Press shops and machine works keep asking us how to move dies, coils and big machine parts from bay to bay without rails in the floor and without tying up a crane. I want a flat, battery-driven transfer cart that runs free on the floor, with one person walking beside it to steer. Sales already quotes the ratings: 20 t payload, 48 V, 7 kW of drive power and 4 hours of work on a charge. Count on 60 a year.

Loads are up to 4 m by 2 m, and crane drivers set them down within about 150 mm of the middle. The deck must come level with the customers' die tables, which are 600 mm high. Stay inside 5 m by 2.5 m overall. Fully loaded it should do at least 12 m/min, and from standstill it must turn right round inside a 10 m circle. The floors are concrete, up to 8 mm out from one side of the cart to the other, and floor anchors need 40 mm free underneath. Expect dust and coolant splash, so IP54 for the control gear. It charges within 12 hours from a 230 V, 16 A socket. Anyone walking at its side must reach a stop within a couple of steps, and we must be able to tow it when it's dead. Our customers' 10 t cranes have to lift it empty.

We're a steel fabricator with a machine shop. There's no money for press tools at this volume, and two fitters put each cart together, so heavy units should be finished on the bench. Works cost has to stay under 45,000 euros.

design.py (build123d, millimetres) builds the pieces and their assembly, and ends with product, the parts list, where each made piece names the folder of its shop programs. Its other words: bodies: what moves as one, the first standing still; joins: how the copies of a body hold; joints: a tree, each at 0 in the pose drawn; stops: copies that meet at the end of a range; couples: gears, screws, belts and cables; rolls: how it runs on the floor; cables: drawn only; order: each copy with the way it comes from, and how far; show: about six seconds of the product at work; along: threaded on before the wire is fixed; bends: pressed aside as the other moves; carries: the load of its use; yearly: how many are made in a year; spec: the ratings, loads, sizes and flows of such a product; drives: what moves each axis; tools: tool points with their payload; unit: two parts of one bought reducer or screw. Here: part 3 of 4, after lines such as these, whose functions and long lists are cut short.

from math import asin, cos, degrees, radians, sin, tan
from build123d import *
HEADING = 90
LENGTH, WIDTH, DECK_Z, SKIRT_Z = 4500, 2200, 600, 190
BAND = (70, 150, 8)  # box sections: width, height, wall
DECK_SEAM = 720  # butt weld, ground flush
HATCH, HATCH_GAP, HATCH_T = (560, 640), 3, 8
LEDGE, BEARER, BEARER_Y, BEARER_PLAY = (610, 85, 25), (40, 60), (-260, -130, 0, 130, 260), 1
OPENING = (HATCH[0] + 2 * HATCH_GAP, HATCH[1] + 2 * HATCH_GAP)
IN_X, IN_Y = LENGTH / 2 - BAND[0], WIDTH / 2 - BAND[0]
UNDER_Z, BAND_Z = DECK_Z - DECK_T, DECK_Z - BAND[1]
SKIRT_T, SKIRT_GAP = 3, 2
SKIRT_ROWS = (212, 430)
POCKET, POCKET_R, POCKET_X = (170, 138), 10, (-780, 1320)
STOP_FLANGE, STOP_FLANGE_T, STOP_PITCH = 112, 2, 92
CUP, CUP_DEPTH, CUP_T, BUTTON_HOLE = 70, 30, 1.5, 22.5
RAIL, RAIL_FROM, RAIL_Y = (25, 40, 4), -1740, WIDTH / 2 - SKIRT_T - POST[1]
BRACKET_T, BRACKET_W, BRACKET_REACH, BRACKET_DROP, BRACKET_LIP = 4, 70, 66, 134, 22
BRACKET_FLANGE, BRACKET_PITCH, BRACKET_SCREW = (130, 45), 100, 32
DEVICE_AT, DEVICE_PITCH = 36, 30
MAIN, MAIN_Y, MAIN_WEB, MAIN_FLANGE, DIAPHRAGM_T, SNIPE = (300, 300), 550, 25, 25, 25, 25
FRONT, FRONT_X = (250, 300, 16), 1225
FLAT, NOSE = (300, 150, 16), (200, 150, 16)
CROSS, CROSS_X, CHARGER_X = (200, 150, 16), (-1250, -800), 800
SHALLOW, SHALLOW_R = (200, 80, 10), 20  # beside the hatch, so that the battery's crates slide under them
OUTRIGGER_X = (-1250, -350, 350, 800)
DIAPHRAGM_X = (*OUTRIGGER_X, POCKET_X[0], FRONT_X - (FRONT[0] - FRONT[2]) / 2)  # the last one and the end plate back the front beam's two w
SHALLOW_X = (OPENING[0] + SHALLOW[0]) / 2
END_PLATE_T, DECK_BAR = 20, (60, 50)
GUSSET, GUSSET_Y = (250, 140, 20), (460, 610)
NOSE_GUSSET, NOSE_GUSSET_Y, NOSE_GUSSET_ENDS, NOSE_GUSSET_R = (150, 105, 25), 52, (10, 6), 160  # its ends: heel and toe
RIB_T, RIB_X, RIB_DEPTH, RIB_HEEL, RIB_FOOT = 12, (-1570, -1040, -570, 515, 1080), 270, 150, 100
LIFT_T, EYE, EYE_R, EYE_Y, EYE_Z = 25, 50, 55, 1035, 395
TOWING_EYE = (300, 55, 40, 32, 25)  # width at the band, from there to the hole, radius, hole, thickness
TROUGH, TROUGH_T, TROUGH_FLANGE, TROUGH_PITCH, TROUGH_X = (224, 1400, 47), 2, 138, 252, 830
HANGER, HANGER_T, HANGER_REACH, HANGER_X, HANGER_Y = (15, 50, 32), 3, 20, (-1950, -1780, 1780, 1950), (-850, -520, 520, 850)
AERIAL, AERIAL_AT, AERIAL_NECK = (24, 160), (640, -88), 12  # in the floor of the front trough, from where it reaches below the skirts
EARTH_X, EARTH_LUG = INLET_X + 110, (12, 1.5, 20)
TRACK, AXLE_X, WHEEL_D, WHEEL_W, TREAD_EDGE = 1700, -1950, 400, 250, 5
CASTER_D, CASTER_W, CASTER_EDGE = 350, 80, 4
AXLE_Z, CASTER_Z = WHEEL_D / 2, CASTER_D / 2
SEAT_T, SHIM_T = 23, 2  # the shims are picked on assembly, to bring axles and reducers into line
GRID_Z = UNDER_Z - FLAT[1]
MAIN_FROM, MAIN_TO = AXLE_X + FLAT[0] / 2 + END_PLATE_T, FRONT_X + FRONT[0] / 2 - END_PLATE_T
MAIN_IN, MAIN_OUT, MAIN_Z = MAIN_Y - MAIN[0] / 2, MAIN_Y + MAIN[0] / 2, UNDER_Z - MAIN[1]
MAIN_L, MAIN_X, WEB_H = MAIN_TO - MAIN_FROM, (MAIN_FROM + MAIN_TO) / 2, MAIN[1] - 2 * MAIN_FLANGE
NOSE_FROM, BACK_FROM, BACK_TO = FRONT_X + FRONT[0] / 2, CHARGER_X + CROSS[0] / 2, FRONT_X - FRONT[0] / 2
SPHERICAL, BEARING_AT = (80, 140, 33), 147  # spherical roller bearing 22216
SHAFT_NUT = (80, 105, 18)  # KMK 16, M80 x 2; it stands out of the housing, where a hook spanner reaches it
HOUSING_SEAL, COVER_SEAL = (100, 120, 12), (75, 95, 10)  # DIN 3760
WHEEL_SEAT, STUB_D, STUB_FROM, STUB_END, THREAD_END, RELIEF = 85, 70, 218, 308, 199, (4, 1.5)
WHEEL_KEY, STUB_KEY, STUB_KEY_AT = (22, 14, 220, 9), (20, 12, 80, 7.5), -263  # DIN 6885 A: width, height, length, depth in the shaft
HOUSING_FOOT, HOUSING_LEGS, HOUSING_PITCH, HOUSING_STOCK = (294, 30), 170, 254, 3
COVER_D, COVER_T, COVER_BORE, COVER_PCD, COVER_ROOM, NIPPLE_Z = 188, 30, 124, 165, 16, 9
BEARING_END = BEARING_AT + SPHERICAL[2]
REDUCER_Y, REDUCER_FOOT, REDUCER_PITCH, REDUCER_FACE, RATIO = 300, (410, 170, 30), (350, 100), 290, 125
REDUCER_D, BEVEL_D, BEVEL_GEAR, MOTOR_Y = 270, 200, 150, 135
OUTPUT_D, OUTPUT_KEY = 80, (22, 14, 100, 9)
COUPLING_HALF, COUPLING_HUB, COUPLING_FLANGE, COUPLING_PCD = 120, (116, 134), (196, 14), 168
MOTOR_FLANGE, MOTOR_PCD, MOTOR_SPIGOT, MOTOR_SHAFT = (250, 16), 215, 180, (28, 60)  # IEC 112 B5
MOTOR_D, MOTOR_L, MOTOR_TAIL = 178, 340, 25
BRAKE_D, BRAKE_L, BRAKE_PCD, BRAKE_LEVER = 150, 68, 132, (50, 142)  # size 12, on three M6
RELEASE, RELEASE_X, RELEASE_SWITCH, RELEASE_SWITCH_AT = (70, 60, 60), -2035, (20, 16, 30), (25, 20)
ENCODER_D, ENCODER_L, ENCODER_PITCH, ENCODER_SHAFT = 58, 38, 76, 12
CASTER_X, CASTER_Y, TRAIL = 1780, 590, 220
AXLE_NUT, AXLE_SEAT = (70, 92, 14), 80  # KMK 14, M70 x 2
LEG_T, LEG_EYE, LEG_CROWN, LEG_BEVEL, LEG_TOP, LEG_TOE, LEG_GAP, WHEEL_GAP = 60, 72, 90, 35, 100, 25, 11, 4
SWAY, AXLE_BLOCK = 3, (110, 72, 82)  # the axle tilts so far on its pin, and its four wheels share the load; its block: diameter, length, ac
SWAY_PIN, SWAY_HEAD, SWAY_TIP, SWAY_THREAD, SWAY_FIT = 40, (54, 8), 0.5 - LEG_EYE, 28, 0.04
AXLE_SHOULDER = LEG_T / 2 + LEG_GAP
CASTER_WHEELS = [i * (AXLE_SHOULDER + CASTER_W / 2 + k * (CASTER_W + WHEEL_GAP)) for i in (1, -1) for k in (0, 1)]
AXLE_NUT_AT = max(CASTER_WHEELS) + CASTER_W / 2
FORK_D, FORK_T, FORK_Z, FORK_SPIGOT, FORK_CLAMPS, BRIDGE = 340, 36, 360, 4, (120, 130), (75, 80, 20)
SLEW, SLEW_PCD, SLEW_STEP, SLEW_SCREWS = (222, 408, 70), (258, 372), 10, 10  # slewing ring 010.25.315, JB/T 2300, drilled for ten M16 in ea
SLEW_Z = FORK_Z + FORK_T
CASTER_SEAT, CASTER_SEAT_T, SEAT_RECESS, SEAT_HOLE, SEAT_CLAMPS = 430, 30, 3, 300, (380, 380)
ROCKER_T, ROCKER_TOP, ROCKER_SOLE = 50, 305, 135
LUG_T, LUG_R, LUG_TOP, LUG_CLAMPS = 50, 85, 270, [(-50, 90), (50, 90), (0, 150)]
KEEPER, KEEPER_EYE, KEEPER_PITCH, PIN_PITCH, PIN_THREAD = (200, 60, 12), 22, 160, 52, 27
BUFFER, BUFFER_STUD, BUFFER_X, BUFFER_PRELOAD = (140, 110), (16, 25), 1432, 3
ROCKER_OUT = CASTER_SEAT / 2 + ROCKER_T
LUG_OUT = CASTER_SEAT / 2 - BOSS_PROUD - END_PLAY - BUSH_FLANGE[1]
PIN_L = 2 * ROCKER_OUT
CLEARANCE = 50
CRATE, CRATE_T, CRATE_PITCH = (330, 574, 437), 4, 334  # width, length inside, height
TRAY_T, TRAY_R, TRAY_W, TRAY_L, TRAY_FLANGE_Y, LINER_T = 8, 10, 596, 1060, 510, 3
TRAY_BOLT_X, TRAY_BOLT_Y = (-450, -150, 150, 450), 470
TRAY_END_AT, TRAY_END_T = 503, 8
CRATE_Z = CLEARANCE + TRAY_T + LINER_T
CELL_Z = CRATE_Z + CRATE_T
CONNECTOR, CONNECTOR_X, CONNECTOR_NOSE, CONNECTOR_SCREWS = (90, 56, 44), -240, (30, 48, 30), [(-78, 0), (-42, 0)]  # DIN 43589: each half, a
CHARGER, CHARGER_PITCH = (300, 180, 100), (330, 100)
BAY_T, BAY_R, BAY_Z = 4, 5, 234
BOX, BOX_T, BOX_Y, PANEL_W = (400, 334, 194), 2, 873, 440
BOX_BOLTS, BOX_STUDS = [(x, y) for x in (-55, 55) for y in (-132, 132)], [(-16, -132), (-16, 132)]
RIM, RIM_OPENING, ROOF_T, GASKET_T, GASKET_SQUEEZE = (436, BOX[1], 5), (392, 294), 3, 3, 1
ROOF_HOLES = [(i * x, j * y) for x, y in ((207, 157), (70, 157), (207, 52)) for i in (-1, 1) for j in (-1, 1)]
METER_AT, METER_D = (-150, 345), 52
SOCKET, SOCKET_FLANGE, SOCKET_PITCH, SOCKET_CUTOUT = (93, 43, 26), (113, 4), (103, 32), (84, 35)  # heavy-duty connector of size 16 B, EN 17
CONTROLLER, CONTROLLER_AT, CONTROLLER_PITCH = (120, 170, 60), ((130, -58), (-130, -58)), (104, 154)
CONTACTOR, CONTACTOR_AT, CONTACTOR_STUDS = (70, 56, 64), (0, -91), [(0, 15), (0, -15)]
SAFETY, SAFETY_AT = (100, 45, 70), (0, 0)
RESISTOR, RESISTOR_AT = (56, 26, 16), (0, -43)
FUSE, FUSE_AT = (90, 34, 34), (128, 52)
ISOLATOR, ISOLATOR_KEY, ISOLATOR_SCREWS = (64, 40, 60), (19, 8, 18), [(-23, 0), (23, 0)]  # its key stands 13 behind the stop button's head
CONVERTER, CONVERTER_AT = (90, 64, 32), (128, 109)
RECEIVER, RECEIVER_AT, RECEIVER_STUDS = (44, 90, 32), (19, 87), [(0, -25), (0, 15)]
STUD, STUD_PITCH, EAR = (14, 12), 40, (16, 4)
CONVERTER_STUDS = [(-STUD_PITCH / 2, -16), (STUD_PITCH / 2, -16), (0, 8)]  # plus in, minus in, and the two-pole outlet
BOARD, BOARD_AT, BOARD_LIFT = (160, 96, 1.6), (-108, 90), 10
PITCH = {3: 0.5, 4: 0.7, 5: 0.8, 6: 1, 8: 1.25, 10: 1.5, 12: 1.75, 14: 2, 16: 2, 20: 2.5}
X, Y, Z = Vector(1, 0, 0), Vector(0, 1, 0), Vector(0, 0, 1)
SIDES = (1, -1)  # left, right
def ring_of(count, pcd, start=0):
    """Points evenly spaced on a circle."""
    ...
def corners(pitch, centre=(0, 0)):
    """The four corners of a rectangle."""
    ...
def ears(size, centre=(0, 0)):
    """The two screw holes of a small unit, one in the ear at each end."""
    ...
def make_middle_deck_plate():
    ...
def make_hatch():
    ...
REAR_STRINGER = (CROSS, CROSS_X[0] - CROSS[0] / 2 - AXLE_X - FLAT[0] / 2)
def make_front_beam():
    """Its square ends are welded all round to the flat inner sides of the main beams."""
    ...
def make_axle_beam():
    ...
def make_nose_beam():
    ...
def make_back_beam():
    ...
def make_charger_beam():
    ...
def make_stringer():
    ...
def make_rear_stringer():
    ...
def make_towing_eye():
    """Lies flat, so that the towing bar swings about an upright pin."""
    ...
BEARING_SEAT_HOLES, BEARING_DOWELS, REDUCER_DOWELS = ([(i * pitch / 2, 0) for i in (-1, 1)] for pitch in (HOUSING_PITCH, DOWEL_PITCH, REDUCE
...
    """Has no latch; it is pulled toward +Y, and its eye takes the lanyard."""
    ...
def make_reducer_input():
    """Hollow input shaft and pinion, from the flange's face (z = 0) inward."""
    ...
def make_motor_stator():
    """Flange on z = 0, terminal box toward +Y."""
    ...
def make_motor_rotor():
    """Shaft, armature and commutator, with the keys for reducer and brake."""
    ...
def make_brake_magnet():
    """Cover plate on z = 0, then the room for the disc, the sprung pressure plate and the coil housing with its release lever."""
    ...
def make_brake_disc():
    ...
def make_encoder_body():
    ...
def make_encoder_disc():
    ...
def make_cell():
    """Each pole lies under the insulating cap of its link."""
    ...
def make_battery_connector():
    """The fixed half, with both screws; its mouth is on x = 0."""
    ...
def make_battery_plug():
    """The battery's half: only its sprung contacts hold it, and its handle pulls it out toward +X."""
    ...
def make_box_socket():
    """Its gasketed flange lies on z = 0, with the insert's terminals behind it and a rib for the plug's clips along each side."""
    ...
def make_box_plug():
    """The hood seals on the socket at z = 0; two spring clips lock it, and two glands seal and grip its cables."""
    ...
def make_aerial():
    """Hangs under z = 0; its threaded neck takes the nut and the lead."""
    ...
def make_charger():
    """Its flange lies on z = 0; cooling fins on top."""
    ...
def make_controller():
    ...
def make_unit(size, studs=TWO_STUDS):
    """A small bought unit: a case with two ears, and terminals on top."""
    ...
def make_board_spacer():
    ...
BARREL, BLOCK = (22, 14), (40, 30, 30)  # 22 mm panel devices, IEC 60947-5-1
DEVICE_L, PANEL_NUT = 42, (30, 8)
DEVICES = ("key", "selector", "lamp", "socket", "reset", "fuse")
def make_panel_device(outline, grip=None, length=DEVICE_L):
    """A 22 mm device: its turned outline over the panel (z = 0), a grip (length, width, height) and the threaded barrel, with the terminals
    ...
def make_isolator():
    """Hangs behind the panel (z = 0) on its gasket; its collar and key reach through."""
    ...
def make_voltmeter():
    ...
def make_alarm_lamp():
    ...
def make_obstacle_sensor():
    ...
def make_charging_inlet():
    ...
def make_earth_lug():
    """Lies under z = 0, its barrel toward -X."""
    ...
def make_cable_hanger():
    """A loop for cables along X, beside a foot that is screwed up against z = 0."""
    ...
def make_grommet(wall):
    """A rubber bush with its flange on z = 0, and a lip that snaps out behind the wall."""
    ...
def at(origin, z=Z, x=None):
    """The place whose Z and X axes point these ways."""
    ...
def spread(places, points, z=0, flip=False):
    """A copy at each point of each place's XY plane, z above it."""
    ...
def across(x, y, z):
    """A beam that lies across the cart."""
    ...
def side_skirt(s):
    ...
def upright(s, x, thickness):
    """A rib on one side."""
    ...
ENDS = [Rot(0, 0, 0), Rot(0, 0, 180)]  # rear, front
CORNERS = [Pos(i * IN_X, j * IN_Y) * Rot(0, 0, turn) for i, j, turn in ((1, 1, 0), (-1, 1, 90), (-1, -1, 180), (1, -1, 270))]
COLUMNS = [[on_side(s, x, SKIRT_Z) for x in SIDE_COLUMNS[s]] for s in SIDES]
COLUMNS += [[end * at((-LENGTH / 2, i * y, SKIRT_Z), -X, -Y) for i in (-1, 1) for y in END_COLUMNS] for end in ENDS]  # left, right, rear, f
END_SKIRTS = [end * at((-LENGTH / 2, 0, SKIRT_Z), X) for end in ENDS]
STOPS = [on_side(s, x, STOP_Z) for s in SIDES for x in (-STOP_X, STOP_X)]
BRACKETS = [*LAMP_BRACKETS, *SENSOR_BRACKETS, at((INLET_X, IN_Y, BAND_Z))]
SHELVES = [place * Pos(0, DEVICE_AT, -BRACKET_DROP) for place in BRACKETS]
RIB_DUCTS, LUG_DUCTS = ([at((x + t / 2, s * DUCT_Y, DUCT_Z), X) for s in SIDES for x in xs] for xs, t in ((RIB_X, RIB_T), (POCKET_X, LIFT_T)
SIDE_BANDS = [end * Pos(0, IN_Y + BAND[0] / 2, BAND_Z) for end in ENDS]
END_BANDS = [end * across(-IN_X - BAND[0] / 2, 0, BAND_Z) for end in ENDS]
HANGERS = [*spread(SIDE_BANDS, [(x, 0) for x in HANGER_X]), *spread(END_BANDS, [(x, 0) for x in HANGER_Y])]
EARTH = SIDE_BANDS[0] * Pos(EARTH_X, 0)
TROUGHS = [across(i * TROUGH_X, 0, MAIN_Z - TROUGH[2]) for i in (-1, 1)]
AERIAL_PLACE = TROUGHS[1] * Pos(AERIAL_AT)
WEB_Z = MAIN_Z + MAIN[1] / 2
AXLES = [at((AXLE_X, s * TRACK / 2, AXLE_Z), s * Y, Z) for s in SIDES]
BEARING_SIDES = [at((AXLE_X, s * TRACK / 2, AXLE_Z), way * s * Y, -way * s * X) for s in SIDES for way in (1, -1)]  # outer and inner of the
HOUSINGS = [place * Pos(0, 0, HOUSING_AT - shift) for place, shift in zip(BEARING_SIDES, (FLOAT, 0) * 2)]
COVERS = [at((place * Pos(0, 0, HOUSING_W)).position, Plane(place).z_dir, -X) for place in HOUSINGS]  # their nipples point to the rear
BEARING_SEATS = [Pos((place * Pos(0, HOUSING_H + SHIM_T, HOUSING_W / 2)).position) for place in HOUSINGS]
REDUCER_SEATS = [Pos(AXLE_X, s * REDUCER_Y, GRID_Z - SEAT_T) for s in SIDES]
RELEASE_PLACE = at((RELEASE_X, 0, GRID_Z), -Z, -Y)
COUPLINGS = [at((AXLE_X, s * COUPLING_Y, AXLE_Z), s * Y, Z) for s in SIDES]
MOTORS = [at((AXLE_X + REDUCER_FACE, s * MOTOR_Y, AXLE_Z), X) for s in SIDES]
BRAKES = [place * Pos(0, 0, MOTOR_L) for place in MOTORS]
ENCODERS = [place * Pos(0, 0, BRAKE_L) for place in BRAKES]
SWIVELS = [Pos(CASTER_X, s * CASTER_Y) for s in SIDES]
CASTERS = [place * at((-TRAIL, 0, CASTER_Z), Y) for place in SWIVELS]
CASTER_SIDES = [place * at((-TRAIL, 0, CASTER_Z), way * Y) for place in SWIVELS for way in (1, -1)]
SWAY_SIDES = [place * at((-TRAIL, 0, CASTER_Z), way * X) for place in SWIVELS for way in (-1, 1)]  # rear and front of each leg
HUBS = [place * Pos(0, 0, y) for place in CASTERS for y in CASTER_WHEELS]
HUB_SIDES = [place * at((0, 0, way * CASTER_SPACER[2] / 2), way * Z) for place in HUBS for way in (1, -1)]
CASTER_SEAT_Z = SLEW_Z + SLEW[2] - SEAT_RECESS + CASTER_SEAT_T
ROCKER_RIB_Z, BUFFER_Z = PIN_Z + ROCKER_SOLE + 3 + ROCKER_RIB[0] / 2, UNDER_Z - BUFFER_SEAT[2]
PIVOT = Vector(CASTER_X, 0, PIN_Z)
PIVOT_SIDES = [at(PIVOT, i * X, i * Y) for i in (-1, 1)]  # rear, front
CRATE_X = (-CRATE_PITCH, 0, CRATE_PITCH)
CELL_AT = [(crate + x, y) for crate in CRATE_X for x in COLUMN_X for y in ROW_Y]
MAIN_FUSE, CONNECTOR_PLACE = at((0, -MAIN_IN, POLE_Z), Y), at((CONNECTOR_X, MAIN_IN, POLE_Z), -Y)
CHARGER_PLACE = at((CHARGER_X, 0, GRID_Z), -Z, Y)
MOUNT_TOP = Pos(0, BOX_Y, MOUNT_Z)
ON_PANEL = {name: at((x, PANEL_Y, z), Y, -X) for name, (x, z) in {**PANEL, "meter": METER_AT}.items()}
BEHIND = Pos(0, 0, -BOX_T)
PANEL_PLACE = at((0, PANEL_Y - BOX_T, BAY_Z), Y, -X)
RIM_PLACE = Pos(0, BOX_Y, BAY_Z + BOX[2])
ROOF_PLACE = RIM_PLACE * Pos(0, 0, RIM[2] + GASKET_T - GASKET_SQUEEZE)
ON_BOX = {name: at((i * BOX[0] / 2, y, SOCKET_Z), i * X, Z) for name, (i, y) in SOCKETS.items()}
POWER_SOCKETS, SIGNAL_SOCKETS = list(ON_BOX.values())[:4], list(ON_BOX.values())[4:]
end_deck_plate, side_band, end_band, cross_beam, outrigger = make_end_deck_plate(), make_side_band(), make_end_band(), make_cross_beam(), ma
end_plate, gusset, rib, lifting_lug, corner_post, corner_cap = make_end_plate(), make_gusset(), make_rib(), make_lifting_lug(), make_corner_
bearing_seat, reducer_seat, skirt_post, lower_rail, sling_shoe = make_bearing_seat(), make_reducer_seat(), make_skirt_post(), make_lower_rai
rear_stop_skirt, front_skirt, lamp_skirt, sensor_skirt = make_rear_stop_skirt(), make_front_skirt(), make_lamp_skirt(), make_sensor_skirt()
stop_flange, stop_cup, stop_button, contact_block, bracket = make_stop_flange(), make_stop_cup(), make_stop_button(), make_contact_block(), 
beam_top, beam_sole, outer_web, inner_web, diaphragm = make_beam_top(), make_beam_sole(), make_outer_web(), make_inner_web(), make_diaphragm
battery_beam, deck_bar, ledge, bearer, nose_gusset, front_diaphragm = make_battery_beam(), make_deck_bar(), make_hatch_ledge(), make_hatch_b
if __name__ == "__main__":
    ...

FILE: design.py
    drive_wheel, tread, drive_axle, wheel_sleeve, caster_wheel, caster_tread = make_drive_wheel(), make_tread(), make_drive_axle(), make_wheel_sleeve(), make_caster_wheel(), make_caster_tread()
    housing, end_cover, seal_cover, nipple = make_bearing_housing(), make_end_cover(), make_seal_cover(), make_grease_nipple()
    housing_shim, reducer_shim, dowel = make_housing_shim(), make_reducer_shim(), make_dowel()
    spherical_inner, spherical_outer, ball_inner, ball_outer, slew_inner, slew_outer = (make(outer) for make in (make_spherical_ring, make_ball_ring, make_slewing_ring) for outer in (False, True))
    housing_seal, cover_seal = make_lip_seal(*HOUSING_SEAL), make_lip_seal(*COVER_SEAL)
    bearing_nut, axle_nut, wheel_key, stub_key = make_shaft_nut(*SHAFT_NUT), make_shaft_nut(*AXLE_NUT), make_key(*WHEEL_KEY), make_key(*STUB_KEY)
    axle_half, reducer_half, reducer_output, reducer_input = make_coupling_half(STUB_D, STUB_KEY), make_coupling_half(OUTPUT_D, OUTPUT_KEY), make_reducer_output(), make_reducer_input()
    stator, rotor, brake_magnet, brake_disc, encoder_body, encoder_disc = make_motor_stator(), make_motor_rotor(), make_brake_magnet(), make_brake_disc(), make_encoder_body(), make_encoder_disc()
    fork_plate, fork_leg, fork_bridge, caster_axle, caster_spacer, wheel_washer = make_fork_plate(), make_fork_leg(), make_fork_bridge(), make_caster_axle(), make_caster_spacer(), make_wheel_washer()
    sway_pin, sway_bush, sway_washer, buffer_cheek = make_sway_pin(), make_sway_bush(), make_sway_washer(), make_buffer_cheek()
    caster_seat, rocker_web, rocker_rib, rocker_boss, rocker_ear = make_caster_seat(), make_rocker_web(), make_rocker_rib(), make_rocker_boss(), make_rocker_ear()
    rocker_lug, rocker_bush, rocker_stop, buffer_seat, buffer = make_rocker_lug(), make_rocker_bush(), make_rocker_stop(), make_buffer_seat(), make_buffer()
    tray_end, crate, crate_side, cell, controller, spacer = make_tray_end(), make_crate(), make_crate_side(), make_cell(), make_controller(), make_board_spacer()
    alarm_lamp, sensor, clinch_nut, coupling_nut, flange_nut = make_alarm_lamp(), make_obstacle_sensor(), make_clinch_nut(), make_lock_nut(12), make_lock_nut(4)

    rib_grommet, lug_grommet, box_socket, box_plug, clinch_stud, plate_nut = make_grommet(RIB_T), make_grommet(LIFT_T), make_box_socket(), make_box_plug(), make_clinch_stud(), make_lock_nut(5)
    trough, cable_hanger, fuse = make_cable_trough(), make_cable_hanger(), make_unit(FUSE)
    skirt_screw, stop_screw, panel_screw, panel_nut = make_button_screw(6, 12), make_button_screw(4, 12), make_button_screw(5, 10), make_ring(BARREL[0], *PANEL_NUT)
    m3x6, m4x8, m4x10, m5x12, m6x10, m6x12, m6x55, m6x80 = (make_cap_screw(*size) for size in ((3, 6), (4, 8), (4, 10), (5, 12), (6, 10), (6, 12), (6, 55), (6, 80)))
    m8x16, m8x45, m12x35, m12x45, m16x30, m16x70, m16x90, m20x60 = (make_cap_screw(*size) for size in ((8, 16), (8, 45), (12, 35), (12, 45), (16, 30), (16, 70), (16, 90), (20, 60)))

    assembly = Compound(children=[
        Pos(0, 0, UNDER_Z) * make_middle_deck_plate(),  # Middle deck plate-1
        *[Pos(i * (IN_X + DECK_SEAM) / 2, 0, UNDER_Z) * end_deck_plate for i in (-1, 1)],  # End deck plate
        Pos(0, 0, DECK_Z - HATCH_T) * make_hatch(),  # Hatch-1
        *[end * at((-OPENING[0] / 2, 0, DECK_Z - HATCH_T), X) * ledge for end in ENDS],  # Hatch ledge
        *[Pos(0, y, DECK_Z - HATCH_T) * bearer for y in BEARER_Y],  # Hatch bearer
        *[place * side_band for place in SIDE_BANDS],  # Side band
        *[place * end_band for place in END_BANDS],  # End band
        *[place * Pos(0, 0, SKIRT_Z) * corner_post for place in CORNERS],  # Corner post
        *[place * Pos(0, 0, UNDER_Z) * corner_cap for place in CORNERS],  # Corner cap
        *[Pos(MAIN_X, s * MAIN_Y, UNDER_Z - MAIN_FLANGE) * beam_top for s in SIDES],  # Beam top
        *[at((MAIN_X, s * MAIN_Y, MAIN_Z + (1 - s) * MAIN_FLANGE / 2), s * Z) * beam_sole for s in SIDES],  # Beam sole
        *[at((MAIN_X, y, WEB_Z), -Y) * outer_web for y in (MAIN_OUT, MAIN_WEB - MAIN_OUT)],  # Outer web
        *[at((MAIN_X, y, WEB_Z), -Y) * inner_web for y in (MAIN_IN + MAIN_WEB, -MAIN_IN)],  # Inner web
        *[at((x - DIAPHRAGM_T / 2, s * MAIN_Y, WEB_Z), X) * diaphragm for s in SIDES for x in DIAPHRAGM_X],  # Diaphragm
        *[at((x, s * MAIN_Y, WEB_Z), way) * end_plate for x, way in ((MAIN_FROM, -X), (MAIN_TO, X)) for s in SIDES],  # End plate
        across(AXLE_X, 0, GRID_Z) * make_axle_beam(),  # Axle beam-1
        across(FRONT_X, 0, MAIN_Z) * make_front_beam(),  # Front beam-1
        *[at((NOSE_FROM - FRONT[2], s * NOSE_GUSSET_Y + DIAPHRAGM_T / 2, UNDER_Z - FRONT[2]), -Y) * front_diaphragm for s in SIDES],  # Front diaphragm
        Pos((NOSE_FROM + IN_X) / 2, 0, GRID_Z) * make_nose_beam(),  # Nose beam-1
        Pos((BACK_FROM + BACK_TO) / 2, 0, GRID_Z) * make_back_beam(),  # Back beam-1
        *[across(x, 0, GRID_Z) * cross_beam for x in CROSS_X],  # Cross beam
        across(CHARGER_X, 0, GRID_Z) * make_charger_beam(),  # Charger beam-1
        *[across(i * SHALLOW_X, 0, UNDER_Z - SHALLOW[1]) * battery_beam for i in (-1, 1)],  # Battery beam
        *[across(CASTER_X, s * (IN_Y + NOSE[0] / 2) / 2, UNDER_Z) * deck_bar for s in SIDES],  # Deck bar
        *[across(x, s * (MAIN_OUT + IN_Y) / 2, GRID_Z) * outrigger for s in SIDES for x in OUTRIGGER_X],  # Outrigger
        Pos(sum(CROSS_X) / 2, 0, GRID_Z) * make_stringer(),  # Stringer-1
        Pos(AXLE_X + (FLAT[0] + REAR_STRINGER[1]) / 2, 0, GRID_Z) * make_rear_stringer(),  # Rear stringer-1
        *[upright(s, x, RIB_T) * rib for s in SIDES for x in RIB_X],  # Rib
        *[upright(s, x, LIFT_T) * lifting_lug for s in SIDES for x in POCKET_X],  # Lifting lug
        *[at((x, s * WIDTH / 2, BAND_Z + BAND[1] / 2), X, -s * Z) * sling_shoe for s in SIDES for x in POCKET_X],  # Sling shoe
        across(LENGTH / 2 + TOWING_EYE[1], 0, BAND_Z + (BAND[1] - TOWING_EYE[4]) / 2) * make_towing_eye(),  # Towing eye-1
        *[at((MAIN_FROM - END_PLATE_T, s * y - GUSSET[2] / 2, GRID_Z), Y, -X) * gusset for s in SIDES for y in GUSSET_Y],  # Gusset
        *[at((NOSE_FROM, s * NOSE_GUSSET_Y + NOSE_GUSSET[2] / 2, GRID_Z), -Y) * nose_gusset for s in SIDES],  # Nose gusset
        *[place * bearing_seat for place in BEARING_SEATS],  # Bearing seat
        *[place * reducer_seat for place in REDUCER_SEATS],  # Reducer seat
        *[place * Pos(0, 0, -SHIM_T) * housing_shim for place in BEARING_SEATS],  # Housing shim
        *[place * Pos(0, 0, -SHIM_T) * reducer_shim for place in REDUCER_SEATS],  # Reducer shim
        *[place * dowel for place in spread(BEARING_SEATS, BEARING_DOWELS, -SHIM_T - HOUSING_FOOT[1])],  # Dowel
        *[place * dowel for place in spread(REDUCER_SEATS, REDUCER_DOWELS, -SHIM_T - REDUCER_FOOT[2])],  # Dowel
        *[place * Pos(0, 0, LUG_OUT - LUG_T) * rocker_lug for place in PIVOT_SIDES],  # Rocker lug
        *[place * Pos(0, 0, LUG_OUT) * rocker_bush for place in PIVOT_SIDES],  # Rocker bush
        *[at((CASTER_X + i * (ROCKER_OUT - ROCKER_T / 2) - s * ROCKER_T / 2, s * NOSE[0] / 2, UNDER_Z), s * X, s * Y) * rocker_stop for i in (-1, 1) for s in SIDES],  # Rocker stop
        *[Pos(NOSE_FROM, s * MAIN_Y, BUFFER_Z) * buffer_seat for s in SIDES],  # Buffer seat
        *[at((NOSE_FROM, s * MAIN_Y + y, UNDER_Z), -Y) * buffer_cheek for s in SIDES for y in (MAIN[0] / 2, MAIN_WEB - MAIN[0] / 2)],  # Buffer cheek
        *[Pos(BUFFER_X, s * MAIN_Y, BUFFER_Z) * buffer for s in SIDES],  # Buffer
        *[place * Pos(0, 0, -SKIRT_T) * skirt_post for side in COLUMNS for place in side],  # Skirt post
        *[at(((RAIL_FROM + IN_X) / 2, s * RAIL_Y, SKIRT_Z), Z, -s * X) * lower_rail for s in SIDES],  # Lower rail
        Pos(0, BOX_Y, BAY_Z - BAY_T) * make_control_bay(),  # Control bay-1
        *[place * rib_grommet for place in RIB_DUCTS],  # Rib grommet
        *[place * lug_grommet for place in LUG_DUCTS],  # Lug grommet
        *[place * trough for place in TROUGHS],  # Cable trough
        *[place * m6x10 for place in spread(TROUGHS, TROUGH_HOLES, TROUGH[2] - TROUGH_T, flip=True)],  # Trough screw
        AERIAL_PLACE * make_aerial(),  # Aerial-1
        AERIAL_PLACE * Pos(0, 0, TROUGH_T) * make_thin_nut(AERIAL_NECK, 18),  # Aerial nut-1
        *[place * cable_hanger for place in HANGERS],  # Cable hanger
        *[place * m6x10 for place in spread(HANGERS, [(0, 0)], -HANGER_T, flip=True)],  # Hanger screw
        EARTH * make_earth_lug(),  # Earth lug-1
        EARTH * at((0, 0, -EARTH_LUG[1]), -Z) * m6x10,  # Earth screw-1

        *[side_skirt(s) * rear_stop_skirt for s in SIDES],  # Rear stop skirt
        *[side_skirt(s) * front_skirt for s in SIDES],  # Front skirt
        side_skirt(-1) * make_rear_pocket_skirt(),  # Rear pocket skirt-1
        side_skirt(-1) * make_middle_skirt(),  # Middle skirt-1
        side_skirt(1) * make_panel_skirt(),  # Panel skirt-1
        side_skirt(1) * make_inlet_skirt(),  # Inlet skirt-1
        *[place * lamp_skirt for place in END_SKIRTS],  # Lamp skirt
        *[place * sensor_skirt for place in END_SKIRTS],  # Sensor skirt
        *[place * skirt_screw for side in COLUMNS for place in spread(side, [(0, z - SKIRT_Z) for z in SKIRT_ROWS])],  # Skirt screw
        *[place * stop_flange for place in STOPS],  # Stop flange
        *[place * Pos(0, 0, -CUP_DEPTH) * stop_cup for place in STOPS],  # Stop cup
        *[place * stop_screw for place in spread(STOPS, corners((STOP_PITCH, STOP_PITCH)), STOP_FLANGE_T)],  # Flange screw
        *[place * flange_nut for place in spread(STOPS, corners((STOP_PITCH, STOP_PITCH)), -SKIRT_T, flip=True)],  # Flange nut
        *[place * stop_button for place in (*spread(STOPS, [(0, 0)], CUP_T - CUP_DEPTH), ON_PANEL["stop"])],  # Stop button
        *[place * contact_block for place in (*spread(STOPS, [(0, 0)], -CUP_DEPTH), ON_PANEL["stop"] * BEHIND)],  # Contact block
        *[place * bracket for place in BRACKETS[:2]],  # Lamp bracket
        *[place * bracket for place in BRACKETS[2:]],  # Sensor bracket
        *[place * m6x12 for place in spread(BRACKETS, [(i * BRACKET_PITCH / 2, BRACKET_SCREW) for i in (-1, 1)], -BRACKET_T, flip=True)],  # Bracket screw
        *[place * alarm_lamp for place in SHELVES[:2]],  # Alarm lamp
        *[place * sensor for place in SHELVES[2:4]],  # Obstacle sensor
        SHELVES[4] * make_charging_inlet(),  # Charging inlet-1
        *[place * m4x10 for place in spread(SHELVES, [(i * DEVICE_PITCH / 2, 0) for i in (-1, 1)], -BRACKET_T, flip=True)],  # Shelf screw

        *[place * drive_axle for place in AXLES],  # Drive axle
        *[place * drive_wheel for place in AXLES],  # Drive wheel
        *[place * tread for place in AXLES],  # Tread
        *[place * Pos(WHEEL_SEAT / 2 - WHEEL_KEY[3], 0) * wheel_key for place in AXLES],  # Wheel key
        *[place * Pos(STUB_D / 2 - STUB_KEY[3], 0, STUB_KEY_AT) * stub_key for place in AXLES],  # Coupling key
        *[place * Pos(0, 0, WHEEL_W / 2) * wheel_sleeve for place in AXLES],  # Wheel sleeve
        *[place * housing for place in HOUSINGS],  # Bearing housing
        *[place * at((0, 0, HOUSING_SEAL[2]), -Z) * housing_seal for place in HOUSINGS],  # Housing seal
        *[place * Pos(0, 0, BEARING_AT) * spherical_inner for place in BEARING_SIDES],  # Axle bearing inner ring
        *[place * Pos(0, 0, BEARING_AT) * spherical_outer for place in BEARING_SIDES],  # Axle bearing outer ring
        *[place * Pos(0, 0, BEARING_END) * bearing_nut for place in BEARING_SIDES],  # Bearing nut
        *[place * end_cover for place in COVERS[::2]],  # End cover
        *[place * seal_cover for place in COVERS[1::2]],  # Seal cover
        *[place * Pos(0, 0, COVER_T - COVER_SEAL[2]) * cover_seal for place in COVERS[1::2]],  # Cover seal
        *[place * m8x45 for place in spread(COVERS, ring_of(4, COVER_PCD, 45), COVER_T)],  # Cover screw
        *[place * at((COVER_D / 2, 0, NIPPLE_Z), X) * nipple for place in COVERS],  # Grease nipple
        *[place * m20x60 for place in spread(BEARING_SEATS, BEARING_SEAT_HOLES, -SHIM_T - HOUSING_FOOT[1], flip=True)],  # Seat screw
        *[place * m20x60 for place in spread(REDUCER_SEATS, corners(REDUCER_PITCH), -SHIM_T - REDUCER_FOOT[2], flip=True)],  # Seat screw
        *[place * axle_half for place in COUPLINGS],  # Coupling half
        *[place * at((0, 0, 0), -Z) * reducer_half for place in COUPLINGS],  # Reducer coupling half
        *[place * m12x45 for place in spread(COUPLINGS, ring_of(6, COUPLING_PCD, 30), COUPLING_FLANGE[1])],  # Coupling bolt
        *[place * coupling_nut for place in spread(COUPLINGS, ring_of(6, COUPLING_PCD, 30), -COUPLING_FLANGE[1], flip=True)],  # Coupling nut
        Pos(AXLE_X, MOTOR_Y, AXLE_Z) * make_reducer_case(1),  # Left reducer case-1
        Pos(AXLE_X, -MOTOR_Y, AXLE_Z) * make_reducer_case(-1),  # Right reducer case-1
        *[at((AXLE_X, s * MOTOR_Y, AXLE_Z), s * Y, Z) * reducer_output for s in SIDES],  # Reducer output
        *[place * reducer_input for place in MOTORS],  # Reducer input
        *[place * stator for place in MOTORS],  # Motor stator
        *[place * rotor for place in MOTORS],  # Motor rotor
        *[place * m12x35 for place in spread(MOTORS, ring_of(4, MOTOR_PCD, 45), MOTOR_FLANGE[1])],  # Motor screw
        *[place * brake_magnet for place in BRAKES],  # Brake magnet
        *[place * brake_disc for place in BRAKES],  # Brake disc
        *[place * m6x80 for place in spread(ENCODERS, ring_of(3, BRAKE_PCD, 30))],  # Brake screw
        *[place * encoder_body for place in ENCODERS],  # Encoder body
        *[place * encoder_disc for place in ENCODERS],  # Encoder disc
        *[place * m4x8 for place in spread(ENCODERS, [(i * ENCODER_PITCH / 2, 0) for i in (-1, 1)], 2)],  # Encoder screw
        RELEASE_PLACE * make_release_base(),  # Release base-1
        RELEASE_PLACE * make_release_lever(),  # Release lever-1
        *[place * m5x12 for place in spread([RELEASE_PLACE], ears(RELEASE), EAR[1])],  # Lever screw

        *[place * Pos(0, 0, CASTER_SEAT / 2) * rocker_web for place in PIVOT_SIDES],  # Rocker web
        *[place * at((0, 0, ROCKER_OUT), -Z) * rocker_boss for place in PIVOT_SIDES],  # Rocker boss
        *[place * at((0, way * CASTER_SEAT / 2, ROCKER_RIB_Z), way * Y) * rocker_rib for place in SWIVELS for way in (1, -1)],  # Rocker rib
        *[Pos(CASTER_X - ROCKER_OUT, s * MAIN_Y, BUFFER_Z - BUFFER[1] + BUFFER_PRELOAD) * rocker_ear for s in SIDES],  # Rocker ear
        *[place * at((0, 0, CASTER_SEAT_Z), -Z) * caster_seat for place in SWIVELS],  # Caster seat
        at(PIVOT, X, -Z) * make_rocker_pin(),  # Rocker pin-1
        *[place * Pos(0, 0, PIN_L / 2) * nipple for place in PIVOT_SIDES],  # Grease nipple
        PIVOT_SIDES[0] * Pos(0, 0, ROCKER_OUT) * make_keeper(),  # Keeper-1
        *[place * m12x35 for place in spread(PIVOT_SIDES[:1], KEEPER_HOLES + PIN_HOLES, ROCKER_OUT + KEEPER[2])],  # Keeper screw
        *[place * Pos(0, 0, SLEW_Z) * slew_outer for place in SWIVELS],  # Slewing outer ring
        *[place * Pos(0, 0, SLEW_Z) * slew_inner for place in SWIVELS],  # Slewing inner ring
        *[place * Pos(0, 0, SLEW_Z) * SLEW_PORT * nipple for place in SWIVELS],  # Grease nipple
        *[place * m16x90 for place in spread(SWIVELS, OUTER_RING_HOLES, SLEW_Z + SLEW_STEP, flip=True)],  # Outer ring screw
        *[place * m16x70 for place in spread(SWIVELS, INNER_RING_HOLES, FORK_Z, flip=True)],  # Inner ring screw
        *[place * Pos(0, 0, FORK_Z) * fork_plate for place in SWIVELS],  # Fork plate
        *[place * at((-TRAIL, LEG_T / 2, CASTER_Z), -Y) * fork_leg for place in SWIVELS],  # Fork leg
        *[place * at((-s * BRIDGE[2] / 2, s * LEG_T / 2, FORK_Z), s * X, s * Y) * fork_bridge for place in SWIVELS for s in SIDES],  # Fork bridge
        *[place * caster_axle for place in CASTERS],  # Caster axle
        *[place * Pos(0, 0, AXLE_BLOCK[2] / 2) * sway_bush for place in SWAY_SIDES],  # Sway bush
        *[place * sway_pin for place in SWAY_SIDES[::2]],  # Sway pin
        *[place * Pos(0, 0, LEG_EYE + SWAY_HEAD[1]) * nipple for place in SWAY_SIDES[::2]],  # Grease nipple
        *[place * Pos(0, 0, LEG_EYE) * sway_washer for place in SWAY_SIDES[1::2]],  # Sway washer
        *[place * Pos(0, 0, LEG_EYE + SWAY_HEAD[1]) * m16x30 for place in SWAY_SIDES[1::2]],  # Sway screw
        *[place * Pos(0, 0, AXLE_SHOULDER + CASTER_W) * wheel_washer for place in CASTER_SIDES],  # Wheel washer
        *[place * Pos(0, 0, AXLE_NUT_AT) * axle_nut for place in CASTER_SIDES],  # Axle nut
        *[place * caster_wheel for place in HUBS],  # Caster wheel
        *[place * caster_tread for place in HUBS],  # Caster tread
        *[place * Pos(0, 0, -CASTER_SPACER[2] / 2) * caster_spacer for place in HUBS],  # Caster spacer
        *[place * ball_inner for place in HUB_SIDES],  # Wheel bearing inner ring
        *[place * ball_outer for place in HUB_SIDES],  # Wheel bearing outer ring

        Pos(0, 0, CLEARANCE) * make_battery_tray(),  # Battery tray-1
        *[end * at((TRAY_END_AT, 0, CLEARANCE + TRAY_T), X) * tray_end for end in ENDS],  # Tray end
        Pos(0, 0, CLEARANCE + TRAY_T) * make_tray_liner(),  # Tray liner-1
        *[Pos(x, 0, CRATE_Z) * crate for x in CRATE_X],  # Crate
        *[Pos(x, 0, CELL_Z) * end * at((-CRATE[0] / 2, 0, 0), X) * crate_side for x in CRATE_X for end in ENDS],  # Crate side
        *[Pos(x, y, CELL_Z) * cell for x, y in CELL_AT],  # Cell
        MAIN_FUSE * fuse,  # Main fuse-1
        CONNECTOR_PLACE * make_battery_connector(),  # Battery connector-1
        CONNECTOR_PLACE * make_battery_plug(),  # Battery plug-1
        *[place * m5x12 for place in spread([MAIN_FUSE], ears(FUSE), EAR[1])],  # Fuse screw
        *[place * m6x55 for place in spread([CONNECTOR_PLACE], CONNECTOR_SCREWS, CONNECTOR[2])],  # Connector screw
        *[at((x, s * TRAY_BOLT_Y, MAIN_Z - TRAY_T), -Z) * m16x30 for s in SIDES for x in TRAY_BOLT_X],  # Tray screw
        CHARGER_PLACE * make_charger(),  # Charger-1
        *[place * m8x16 for place in spread([CHARGER_PLACE], corners(CHARGER_PITCH), 4)],  # Charger screw

        Pos(0, BOX_Y, BAY_Z) * make_control_box(),  # Control box-1
        at((0, BOX_Y - BOX[1] / 2 + BOX_T, BAY_Z + BOX_T), -Y) * make_box_back(),  # Box back-1
        PANEL_PLACE * make_control_panel(),  # Control panel-1
        RIM_PLACE * make_box_rim(),  # Box rim-1
        RIM_PLACE * Pos(0, 0, RIM[2]) * make_roof_gasket(),  # Roof gasket-1
        ROOF_PLACE * make_box_roof(),  # Box roof-1
        *[place * panel_screw for place in spread([ROOF_PLACE], ROOF_HOLES, ROOF_T)],  # Roof screw
        *[place * box_socket for place in POWER_SOCKETS],  # Power socket
        *[place * box_socket for place in SIGNAL_SOCKETS],  # Signal socket
        *[place * Pos(0, 0, SOCKET[2]) * box_plug for place in POWER_SOCKETS],  # Power plug
        *[place * Pos(0, 0, SOCKET[2]) * box_plug for place in SIGNAL_SOCKETS],  # Signal plug
        *[place * clinch_nut for place in spread(ON_BOX.values(), corners(SOCKET_PITCH), -BOX_T, flip=True)],  # Clinch nut
        *[place * m4x10 for place in spread(ON_BOX.values(), corners(SOCKET_PITCH), SOCKET_FLANGE[1])],  # Socket screw
        *[Pos(x, BOX_Y + y, BAY_Z) * clinch_stud for x, y in BOX_STUDS],  # Clinch stud
        Pos(0, BOX_Y, BAY_Z + BOX_T) * make_mounting_plate(),  # Mounting plate-1
        *[place * plate_nut for place in spread([MOUNT_TOP], BOX_STUDS)],  # Plate nut
        *[at((x, BOX_Y + y, BAY_Z - BAY_T), -Z) * m8x16 for x, y in BOX_BOLTS],  # Box screw
        *[place * controller for place in spread([MOUNT_TOP], CONTROLLER_AT)],  # Motor controller
        MOUNT_TOP * Pos(CONTACTOR_AT) * make_unit(CONTACTOR, CONTACTOR_STUDS),  # Contactor-1
        MOUNT_TOP * Pos(SAFETY_AT) * make_unit(SAFETY),  # Safety relay-1
        MOUNT_TOP * Pos(RESISTOR_AT) * make_unit(RESISTOR),  # Precharge resistor-1
        MOUNT_TOP * Pos(FUSE_AT) * fuse,  # Charge fuse-1

        MOUNT_TOP * Pos(CONVERTER_AT) * make_unit(CONVERTER, CONVERTER_STUDS),  # Converter-1
        MOUNT_TOP * Pos(RECEIVER_AT) * make_unit(RECEIVER, RECEIVER_STUDS),  # Radio receiver-1
        *[place * m5x12 for place in spread([MOUNT_TOP], MOUNT_THREADS[5], EAR[1])],  # Unit screw
        *[place * spacer for place in spread([MOUNT_TOP], SPACERS)],  # Board spacer
        MOUNT_TOP * Pos(*BOARD_AT, BOARD_LIFT) * make_relay_board(),  # Relay board-1
        *[place * m3x6 for place in spread([MOUNT_TOP], SPACERS, BOARD_LIFT + BOARD[2])],  # Board screw
        ON_PANEL["isolator"] * BEHIND * make_isolator(),  # Isolator-1
        *[place * panel_screw for place in spread([ON_PANEL["isolator"]], ISOLATOR_SCREWS)],  # Panel screw
        *[ON_PANEL[name] * BEHIND * at((0, 0, 0), -Z) * panel_nut for name in DEVICES],  # Panel nut
        ON_PANEL["key"] * make_panel_device([(15, 0), (15, 8), (10, 10), (10, 16)], (18, 3, 36)),  # Key switch-1
        ON_PANEL["selector"] * make_panel_device([(15, 0), (15, 8), (12, 11)], (26, 7, 26)),  # Mode selector-1
        ON_PANEL["lamp"] * make_panel_device([(15, 0), (15, 5), (12, 5), (12, 11), (8, 14)]),  # Ready lamp-1
        ON_PANEL["socket"] * make_panel_device([(18, 0), (18, 3), (14, 3), (14, 22), (12, 24)]),  # Pendant socket-1
        ON_PANEL["reset"] * make_panel_device([(15, 0), (15, 10), (12, 10), (12, 9)]),  # Reset button-1
        ON_PANEL["fuse"] * make_panel_device([(14, 0), (14, 3), (11, 3), (11, 13), (10, 14)]),  # Control fuse-1
        ON_PANEL["meter"] * make_voltmeter(),  # Voltmeter-1
        ON_PANEL["meter"] * BEHIND * at((0, 0, 0), -Z) * make_ring(METER_D, 62, 10),  # Meter ring-1
    ])
    assembly.location = Rot(0, 0, HEADING)


# ---------------------------------------------------------------- pieces

YELLOW, GREY, PANEL_GREY, BLUE, DRIVE_BLUE = "#f5bc00 paint", "#33363a paint", "#3c4146 paint", "#1673d2 paint", "#3f5f7f paint"
S235, S355, DC01, C45, ALLOY = "mild steel S235", "structural steel S355", "steel DC01", "steel C45", "alloy steel 42CrMo4"


def made(material, finish, *names):
    return {name: {"folder": name.lower().replace(" ", "_"), "material": material, "finish": finish} for name in names}


def bought(name, finish, material, grams, *threads):
    return {"bought": name, "finish": finish, "material": material, "grams": grams, **({"threads": list(threads)} if threads else {})}


def thread(d, start, end, male=False, pitch=None):
    return {"male": male, "d": d, "pitch": pitch or PITCH[d], "from": list(start), "to": list(end)}


def tapped(d, points, start, end):
    return [thread(d, (x, y, start), (x, y, end)) for x, y in points]


def panel_thread(end, male):
    return thread(BARREL[0], (0, 0, 0), (0, 0, end), male, 1.5)


REDUCER = "bevel-planetary reducer gearbox 125:1, 8000 N m"
MOTOR = "DC traction motor 48 V 3.5 kW 1500 rpm, 86 A, 240 A for 30 s, IEC 112 B5"
BRAKE = "spring-applied brake 40 N m, coil 24 V 40 W, hand release"
ENCODER = "hollow-shaft incremental encoder 24 V, 1024 pulses"
RELEASER = "hold-to-release hand lever for two Bowden cables, with return spring, no latch, and a positive-opening switch 24 V 3 A"
SLEWING = "slewing ring bearing 010.25.315, four-point contact, sealed"
COUPLING = "crowned gear coupling, 8000 N m, one half bored {} with keyway"
REDUCER_THREADS = [thread(12, (REDUCER_FACE, y, z), (REDUCER_FACE - 22, y, z)) for y, z in ring_of(4, MOTOR_PCD, 45)]
SHELF_THREADS = tapped(4, [(i * DEVICE_PITCH / 2, 0) for i in (-1, 1)], 0, 7)
STANDARD = {  # grade 8.8; screws in tapped holes are set with medium threadlocker, except the earth screw
    "Skirt screw": "ISO7380 M6x12", "Flange screw": "ISO7380 M4x12", "Flange nut": "ISO10511 M4", "Panel screw": "ISO7380 M5x10", "Roof screw": "ISO7380 M5x10", "Bracket screw": "ISO4762 M6x12",
    "Shelf screw": "ISO4762 M4x10", "Cover screw": "ISO4762 M8x45", "Seat screw": "ISO4762 M20x60", "Sway screw": "ISO4762 M16x30", "Coupling bolt": "ISO4762 M12x45", "Coupling nut": "ISO7040 M12",
    "Motor screw": "ISO4762 M12x35", "Brake screw": "ISO4762 M6x80", "Encoder screw": "ISO4762 M4x8", "Lever screw": "ISO4762 M5x12", "Keeper screw": "ISO4762 M12x35",
    "Outer ring screw": "ISO4762 M16x90", "Inner ring screw": "ISO4762 M16x70", "Tray screw": "ISO4762 M16x30", "Charger screw": "ISO4762 M8x16", "Box screw": "ISO4762 M8x16",
    "Unit screw": "ISO4762 M5x12", "Fuse screw": "ISO4762 M5x12", "Connector screw": "ISO4762 M6x55", "Trough screw": "ISO4762 M6x10", "Hanger screw": "ISO4762 M6x10", "Earth screw": "ISO4762 M6x10",
    "Board screw": "ISO4762 M3x6", "Clinch nut": "CLINCH M4", "Socket screw": "ISO4762 M4x10", "Clinch stud": "STUD M5x20", "Plate nut": "ISO7040 M5", "Aerial nut": "ISO4035 M12",
}
PIECES = {
    **made(S235, YELLOW, "Middle deck plate", "End deck plate", "Side band", "End band", "Corner post", "Corner cap", "Rear stop skirt", "Front skirt", "Rear pocket skirt",
           "Middle skirt", "Panel skirt", "Inlet skirt", "Lamp skirt", "Sensor skirt"),
    **made(S355, YELLOW, "Hatch", "Sling shoe", "Towing eye"),
    **made(S235, GREY, "Beam top", "Beam sole", "Outer web", "Inner web", "Diaphragm", "End plate", "Buffer cheek", "Rib", "Gusset", "Bearing seat", "Front diaphragm", "Hatch ledge", "Reducer seat",
           "Buffer seat", "Skirt post", "Lower rail", "Control bay", "End cover", "Seal cover", "Battery tray", "Tray end", "Crate", "Crate side"),
    **made(S355, GREY, "Axle beam", "Front beam", "Nose beam", "Back beam", "Cross beam", "Charger beam", "Battery beam", "Outrigger", "Stringer", "Rear stringer", "Deck bar", "Hatch bearer",
           "Lifting lug", "Rocker lug", "Rocker stop", "Rocker web", "Rocker boss", "Rocker rib", "Rocker ear", "Caster seat", "Fork plate", "Fork leg", "Fork bridge"),
    **made(S235, "zinc steel", "Keeper", "Sway washer"),
    **made(S235, PANEL_GREY, "Box rim"),
    **made("foam", "black rubber", "Roof gasket"),
    **made("galvanised steel DX51D", "zinc steel", "Housing shim", "Reducer shim"),
    **made(DC01, BLUE, "Stop flange", "Stop cup"),
    **made(S235, BLUE, "Lamp bracket"),
    "Sensor bracket": {"folder": "lamp_bracket", "material": S235, "finish": "light grey paint"},
    **made(DC01, PANEL_GREY, "Control box", "Box back", "Box roof", "Control panel", "Cable trough"),
    **made("PP", "light grey plastic", "Tray liner"),
    **made("aluminium 5052-H32", "aluminium", "Mounting plate"),
    **made("FR4", "green", "Relay board"),
    **made("cast steel", GREY, "Drive wheel", "Caster wheel"),
    **made("rubber", "#2b2724 plastic", "Tread", "Caster tread"),
    **made("ductile iron", GREY, "Bearing housing"),
    **made("phosphor bronze", "bronze", "Rocker bush", "Sway bush"),
    **made(C45, "steel", "Wheel sleeve", "Caster spacer"),
    **made(S235, "steel", "Wheel washer"),
    **made(ALLOY, "steel", "Drive axle", "Caster axle", "Rocker pin", "Sway pin"),
    **made(S355, GREY, "Nose gusset"),
    **{name: {"bought": size, "finish": "zinc steel"} for name, size in STANDARD.items()},
    **{f"{name} grommet": bought(f"open cable grommet for a 75 mm hole in a {wall} mm wall", "black rubber", "rubber EPDM", 15 + wall)
       for name, wall in (("Rib", RIB_T), ("Lug", LIFT_T))},
    "Dowel": bought("hardened dowel pin with puller thread and air flat, ISO 8735 12 m6 x 50", "steel", "steel", 41),
    "Power socket": bought("bulkhead socket 16 B with gasket, two poles 250 A, coded, finger-safe, IP65", "grey paint", "aluminium", 330),
    "Power plug": bought("plug 16 B, two poles 250 A, coded, finger-safe, hood with spring clips and two cable glands, IP65", "grey paint", "aluminium", 430),
    "Signal socket": bought("bulkhead socket 16 B with gasket, 36 poles 10 A and a coaxial contact, coded, IP65", "grey paint", "aluminium", 220),
    "Signal plug": bought("plug 16 B, 36 poles 10 A and a coaxial contact, coded, hood with spring clips and two multi-hole cable glands, IP65", "grey paint", "aluminium", 320),
    "Cable hanger": bought("screw-on cable hanger, loop 44 x 26", "black plastic", "PA6", 9),
    "Earth lug": bought("toothed ring terminal M6 for the earth wire, 2.5 mm2", "zinc steel", "copper", 3),
    "Stop button": bought("emergency stop button, 22 mm, 40 mm mushroom head, twist to release, IP65", "#d8201c plastic", "PA6", 35, panel_thread(-BARREL[1], True)),
    "Contact block": bought("contact block, two normally closed contacts with positive opening, with collar and screw terminals, 24 V 6 A", "black plastic", "PA6-GF30 V0", 45, panel_thread(-BARREL[1] - 2, False)),
    "Key switch": bought("key switch, 22 mm, 48 V 6 A, IP65", "chrome", "PA6", 70, panel_thread(-DEVICE_L, True)),
    "Mode selector": bought("selector switch, 22 mm, 24 V 6 A, IP65: pendant, off, radio", "chrome", "PA6", 50, panel_thread(-DEVICE_L, True)),
    "Ready lamp": bought("LED indicator, 22 mm, 24 V 0.5 W, IP65", "green plastic", "PC", 20, panel_thread(-DEVICE_L, True)),
    "Pendant socket": bought("round socket with cap, 12 poles, 22 mm, IP65", "chrome", "PA6", 40, panel_thread(-DEVICE_L, True)),
    "Reset button": bought("flush push button, 22 mm, 24 V 6 A, IP65", "#1c4fb0 plastic", "PA6", 30, panel_thread(-DEVICE_L, True)),
    "Isolator": bought("battery isolator switch 48 V 250 A, panel-mounted, with gasket, IP65", "black plastic", "PA6-GF30 V0", 380, *tapped(5, ISOLATOR_SCREWS, 0, -10)),
    "Battery connector": bought("battery connector DIN 43589, 320 A, fixed half", "black plastic", "PA6-GF30 V0", 400),
    "Battery plug": bought("battery connector DIN 43589, 320 A, loose half with handle", "black plastic", "PA6-GF30 V0", 450),
    "Panel nut": bought("ring nut M22 x 1.5", "black plastic", "PA6", 3, panel_thread(PANEL_NUT[1], False)),
    "Voltmeter": bought("battery voltmeter 48 V, 52 mm round, IP65", "black plastic", "ABS", 80, thread(METER_D, (0, 0, 0), (0, 0, -40), True, 2)),
    "Meter ring": bought("ring nut M52 x 2", "black plastic", "PA6", 10, thread(METER_D, (0, 0, 0), (0, 0, 10), False, 2)),
    "Alarm lamp": bought("sound and light alarm 24 V 3 W, red", "#8a1214 plastic", "PC", 120, *SHELF_THREADS),
    "Obstacle sensor": bought("diffuse photoelectric sensor 24 V 1 W, 0.3 to 3 m, relay output, IP66", "black plastic", "PBT-GF30", 110, *SHELF_THREADS),
    "Charging inlet": bought("charging inlet IEC 60320 C20, 230 V 16 A, in a case with cable gland", "grey plastic", "PA6-GF30 V0", 90, *SHELF_THREADS),
    "Wheel key": bought("parallel key DIN 6885 A 22 x 14 x 220", "steel", C45, 520),
    "Coupling key": bought("parallel key DIN 6885 A 20 x 12 x 80", "steel", C45, 145),
    "Housing seal": bought("radial shaft seal DIN 3760 100 x 120 x 12", "black rubber", "rubber NBR", 60),
    "Cover seal": bought("radial shaft seal DIN 3760 75 x 95 x 10", "black rubber", "rubber NBR", 38),
    "Buffer": bought("solid polyurethane buffer 140 x 110, 95 Shore A, 7.4 kN/mm, with a stud M16", "#b8862b plastic", "rubber", 2250, thread(BUFFER_STUD[0], (0, 0, 0), (0, 0, BUFFER_STUD[1]), True)),
    "Axle bearing inner ring": bought("spherical roller bearing 22216, 80 x 140 x 33", "steel", "bearing steel 100Cr6", 1300),
    "Axle bearing outer ring": bought("spherical roller bearing 22216, 80 x 140 x 33", "steel", "bearing steel 100Cr6", 800),
    "Wheel bearing inner ring": bought("ball bearing 6214-2RS, 70 x 125 x 24", "steel", "bearing steel 100Cr6", 640),
    "Wheel bearing outer ring": bought("ball bearing 6214-2RS, 70 x 125 x 24", "steel", "bearing steel 100Cr6", 460),
    "Slewing inner ring": bought(SLEWING, "steel", ALLOY, 18500, *tapped(16, INNER_RING_HOLES, 0, SLEW[2] - SLEW_STEP)),
    "Slewing outer ring": bought(SLEWING, "steel", ALLOY, 22500, thread(10, SLEW_PORT.position, (SLEW_PORT * Pos(0, 0, -10)).position, pitch=1)),
    "Bearing nut": bought("self-locking shaft nut KMK 16, M80 x 2", "steel", C45, 450, thread(SHAFT_NUT[0], (0, 0, 0), (0, 0, SHAFT_NUT[2]), False, 2)),
    "Axle nut": bought("self-locking shaft nut KMK 14, M70 x 2", "steel", C45, 300, thread(AXLE_NUT[0], (0, 0, 0), (0, 0, AXLE_NUT[2]), False, 2)),
    "Grease nipple": bought("grease nipple DIN 71412 A M10 x 1", "zinc steel", "steel", 7, thread(10, (0, 0, 0), (0, 0, -6), True, 1)),
    "Coupling half": bought(COUPLING.format(STUB_D), "blackened steel", C45, 10000),
    "Reducer coupling half": bought(COUPLING.format(OUTPUT_D), "blackened steel", C45, 8900),
    **{f"{hand} reducer case": bought(REDUCER, DRIVE_BLUE, "cast iron", 92000, *REDUCER_THREADS) for hand in ("Left", "Right")},
    "Reducer output": bought(REDUCER, "steel", ALLOY, 39000),
    "Reducer input": bought(REDUCER, "steel", ALLOY, 3700),
    "Motor stator": bought(MOTOR, "black paint", "steel", 38000, *tapped(6, ring_of(3, BRAKE_PCD, 30), MOTOR_L, MOTOR_L - 18)),
    "Motor rotor": bought(MOTOR, "steel", "steel", 16000),
    "Brake magnet": bought(BRAKE, "zinc steel", "steel", 5600, *tapped(4, [(i * ENCODER_PITCH / 2, 0) for i in (-1, 1)], BRAKE_L, BRAKE_L - 10)),
    "Brake disc": bought(BRAKE, "steel", "steel", 600),
    "Release base": bought(RELEASER, "black paint", "steel", 1100),
    "Release lever": bought(RELEASER, "red paint", "steel", 900),
    "Encoder body": bought(ENCODER, "aluminium", "aluminium", 220),
    "Encoder disc": bought(ENCODER, "steel", "steel", 50),
    "Cell": bought("maintenance-free lead-acid battery cell 2 V 440 Ah, 8 PzB, with insulated screw-on links", "#2f6b3c plastic", "ABS", 26000),
    "Charger": bought("on-board battery charger, 230 V to 48 V 55 A, fused, stops when full, with drive-inhibit contact", "aluminium", "aluminium", 7500),
    "Motor controller": bought("four-quadrant DC motor controller 48 V, 100 A rated, 240 A peak, with encoder and brake-monitor inputs, ready and brake contacts", "black plastic", "aluminium", 1800),
    "Contactor": bought("main contactor 48 V 250 A with mirror contact, coil 24 V 12 W", "black plastic", "PBT-GF30 V0", 650),
    "Safety relay": bought("safety relay 24 V 3 W, two channels, monitored reset, force-guided contacts 6 A, DC-13 24 V 5 A", "yellow plastic", "PA6-GF30 V0", 260),
    "Precharge resistor": bought("precharge resistor 100 ohm 25 W, aluminium-housed", "aluminium", "aluminium", 30),
    "Main fuse": bought("fuse 250 A 80 V in a covered holder", "#b9482c plastic", "PBT-GF30 V0", 180),
    "Charge fuse": bought("fuse 80 A 80 V in a covered holder", "#b9482c plastic", "PBT-GF30 V0", 180),
    "Control fuse": bought("fuse 6 A 80 V, 10 x 38, in a 22 mm panel holder with screw cap, IP65", "black plastic", "PBT-GF30 V0", 50, panel_thread(-DEVICE_L, True)),
    "Converter": bought("DC converter 48 V to 24 V 8 A", "aluminium", "aluminium", 320),
    "Radio receiver": bought("radio remote receiver 24 V 2 W, 100 m, with two stop contacts, which also open on loss of signal", "orange plastic", "ABS", 150),
    "Aerial": bought("rubber whip aerial 433 MHz with coaxial lead", "black plastic", "ABS", 40, thread(AERIAL_NECK, (0, 0, 0), (0, 0, 16), True)),
    "Board spacer": bought("hexagon spacer M3 x 10, male and female", "brass", "brass", 2, thread(3, (0, 0, 0), (0, 0, -6), True), thread(3, (0, 0, BOARD_LIFT), (0, 0, BOARD_LIFT - 7))),
}


def world(v):
    """A point or direction of the cart, on the floor."""
    return [round(c, 3) + 0.0 for c in Vector(v).rotate(Axis.Z, HEADING)]


def copies(name, first, last=None):
    return [f"{name}-{k}" for k in range(first, (last or first) + 1)]


def share(name, each, n):
    """The n-th set of so many copies."""
    return copies(name, each * (n - 1) + 1, each * n)


def each(n, *names):
    return [f"{name}-{n}" for name in names]


# ---------------------------------------------------------------- what moves, and what is joined

HANDS = {1: "left", 2: "right"}
WHEELS = {n: range(len(CASTER_WHEELS) * (n - 1) + 1, len(CASTER_WHEELS) * n + 1) for n in HANDS}  # of each caster
BODIES = {"frame": ["Middle deck plate-1"], "release lever": ["Release lever-1"]}
for n, hand in HANDS.items():
    BODIES[f"{hand} drive wheel"] = [*each(n, "Drive axle", "Drive wheel", "Tread", "Wheel key", "Coupling key", "Wheel sleeve", "Reducer output", "Coupling half", "Reducer coupling half"),
                                     *share("Axle bearing inner ring", 2, n), *share("Bearing nut", 2, n), *share("Coupling bolt", 6, n), *share("Coupling nut", 6, n)]
    BODIES[f"{hand} rotor"] = each(n, "Motor rotor", "Reducer input", "Brake disc", "Encoder disc")
    BODIES[f"{hand} fork"] = [*each(n, "Fork plate", "Fork leg", "Slewing inner ring", "Sway pin", "Sway washer", "Sway screw"), f"Grease nipple-{n + 8}", *share("Fork bridge", 2, n),
                              *share("Inner ring screw", SLEW_SCREWS, n)]
    BODIES[f"{hand} caster axle"] = [f"Caster axle-{n}", *share("Sway bush", 2, n), *share("Axle nut", 2, n), *share("Wheel washer", 2, n), *share("Caster spacer", 4, n),
                                     *share("Wheel bearing inner ring", 8, n)]
    for k in WHEELS[n]:
        BODIES[f"caster wheel {k}"] = [*each(k, "Caster wheel", "Caster tread"), *share("Wheel bearing outer ring", 2, k)]
BODIES["rocker"] = [*[c for n in HANDS for c in each(n, "Rocker web", "Rocker boss", "Rocker ear", "Caster seat", "Slewing outer ring")], *copies("Rocker rib", 1, 4), *copies("Keeper screw", 1, 4),
                    "Rocker pin-1", "Keeper-1", *copies("Grease nipple", 5, 8), *copies("Outer ring screw", 1, 2 * SLEW_SCREWS)]

GIRDERS = {n: each(n, "Beam top", "Outer web", "Inner web", "Beam sole") for n in HANDS}
CROSS_BEAMS = {**dict(zip(copies("Cross beam", 1, 2), CROSS_X)), "Charger beam-1": CHARGER_X, "Battery beam-1": -SHALLOW_X, "Battery beam-2": SHALLOW_X}
BANDS = [*copies("Side band", 1, 2), *copies("End band", 1, 2)]
CORNER_BANDS = {1: (1, 2), 2: (1, 1), 3: (2, 1), 4: (2, 2)}  # side band, end band
CONNECTORS = [each(k, f"{kind} socket", f"{kind} plug") for kind, places in (("Power", POWER_SOCKETS), ("Signal", SIGNAL_SOCKETS)) for k in range(1, len(places) + 1)]
POSTS, first = [], 1
for side in COLUMNS:
    POSTS.append(range(first, first + len(side)))
    first += len(side)


def deck_over(x):
    return "Middle deck plate-1" if abs(x) < DECK_SEAM else f"End deck plate-{1 + (x > 0)}"


def joined(how, piece, *others):
    return [[piece, other, how] for other in others]


# All welds are gas-shielded arc welds: butt welds in the deck and round the front beam's ends, fillets elsewhere.
# Nose gussets and front diaphragms are bevelled by the welder and welded through; the rocker lugs have a throat of 10 all round their saddles.
JOINS = [
    *joined("weld", "Middle deck plate-1", *copies("End deck plate", 1, 2), *copies("Side band", 1, 2)),
    *joined("weld", "Axle beam-1", "End deck plate-1", *copies("Side band", 1, 2), *copies("End plate", 1, 2), *copies("Gusset", 1, 4), *copies("Bearing seat", 1, 4), *copies("Reducer seat", 1, 2)),
    *joined("weld", "Front beam-1", "End deck plate-2", "Nose beam-1", "Back beam-1", *copies("Nose gusset", 1, 2), *copies("Front diaphragm", 1, 2)),
    *joined("weld", "Nose beam-1", "End deck plate-2", "End band-2", *copies("Rocker lug", 1, 2), *copies("Rocker stop", 1, 4), *copies("Nose gusset", 1, 2), *copies("Deck bar", 1, 2)),
    *joined("weld", "End deck plate-2", *copies("Rocker stop", 1, 4), *copies("Deck bar", 1, 2), *copies("Buffer seat", 1, 2), *copies("Buffer cheek", 1, 4), *copies("End plate", 3, 4)),
    *joined("weld", "Back beam-1", "End deck plate-2", "Charger beam-1"),
    *joined("weld", "End band-2", "Towing eye-1"),
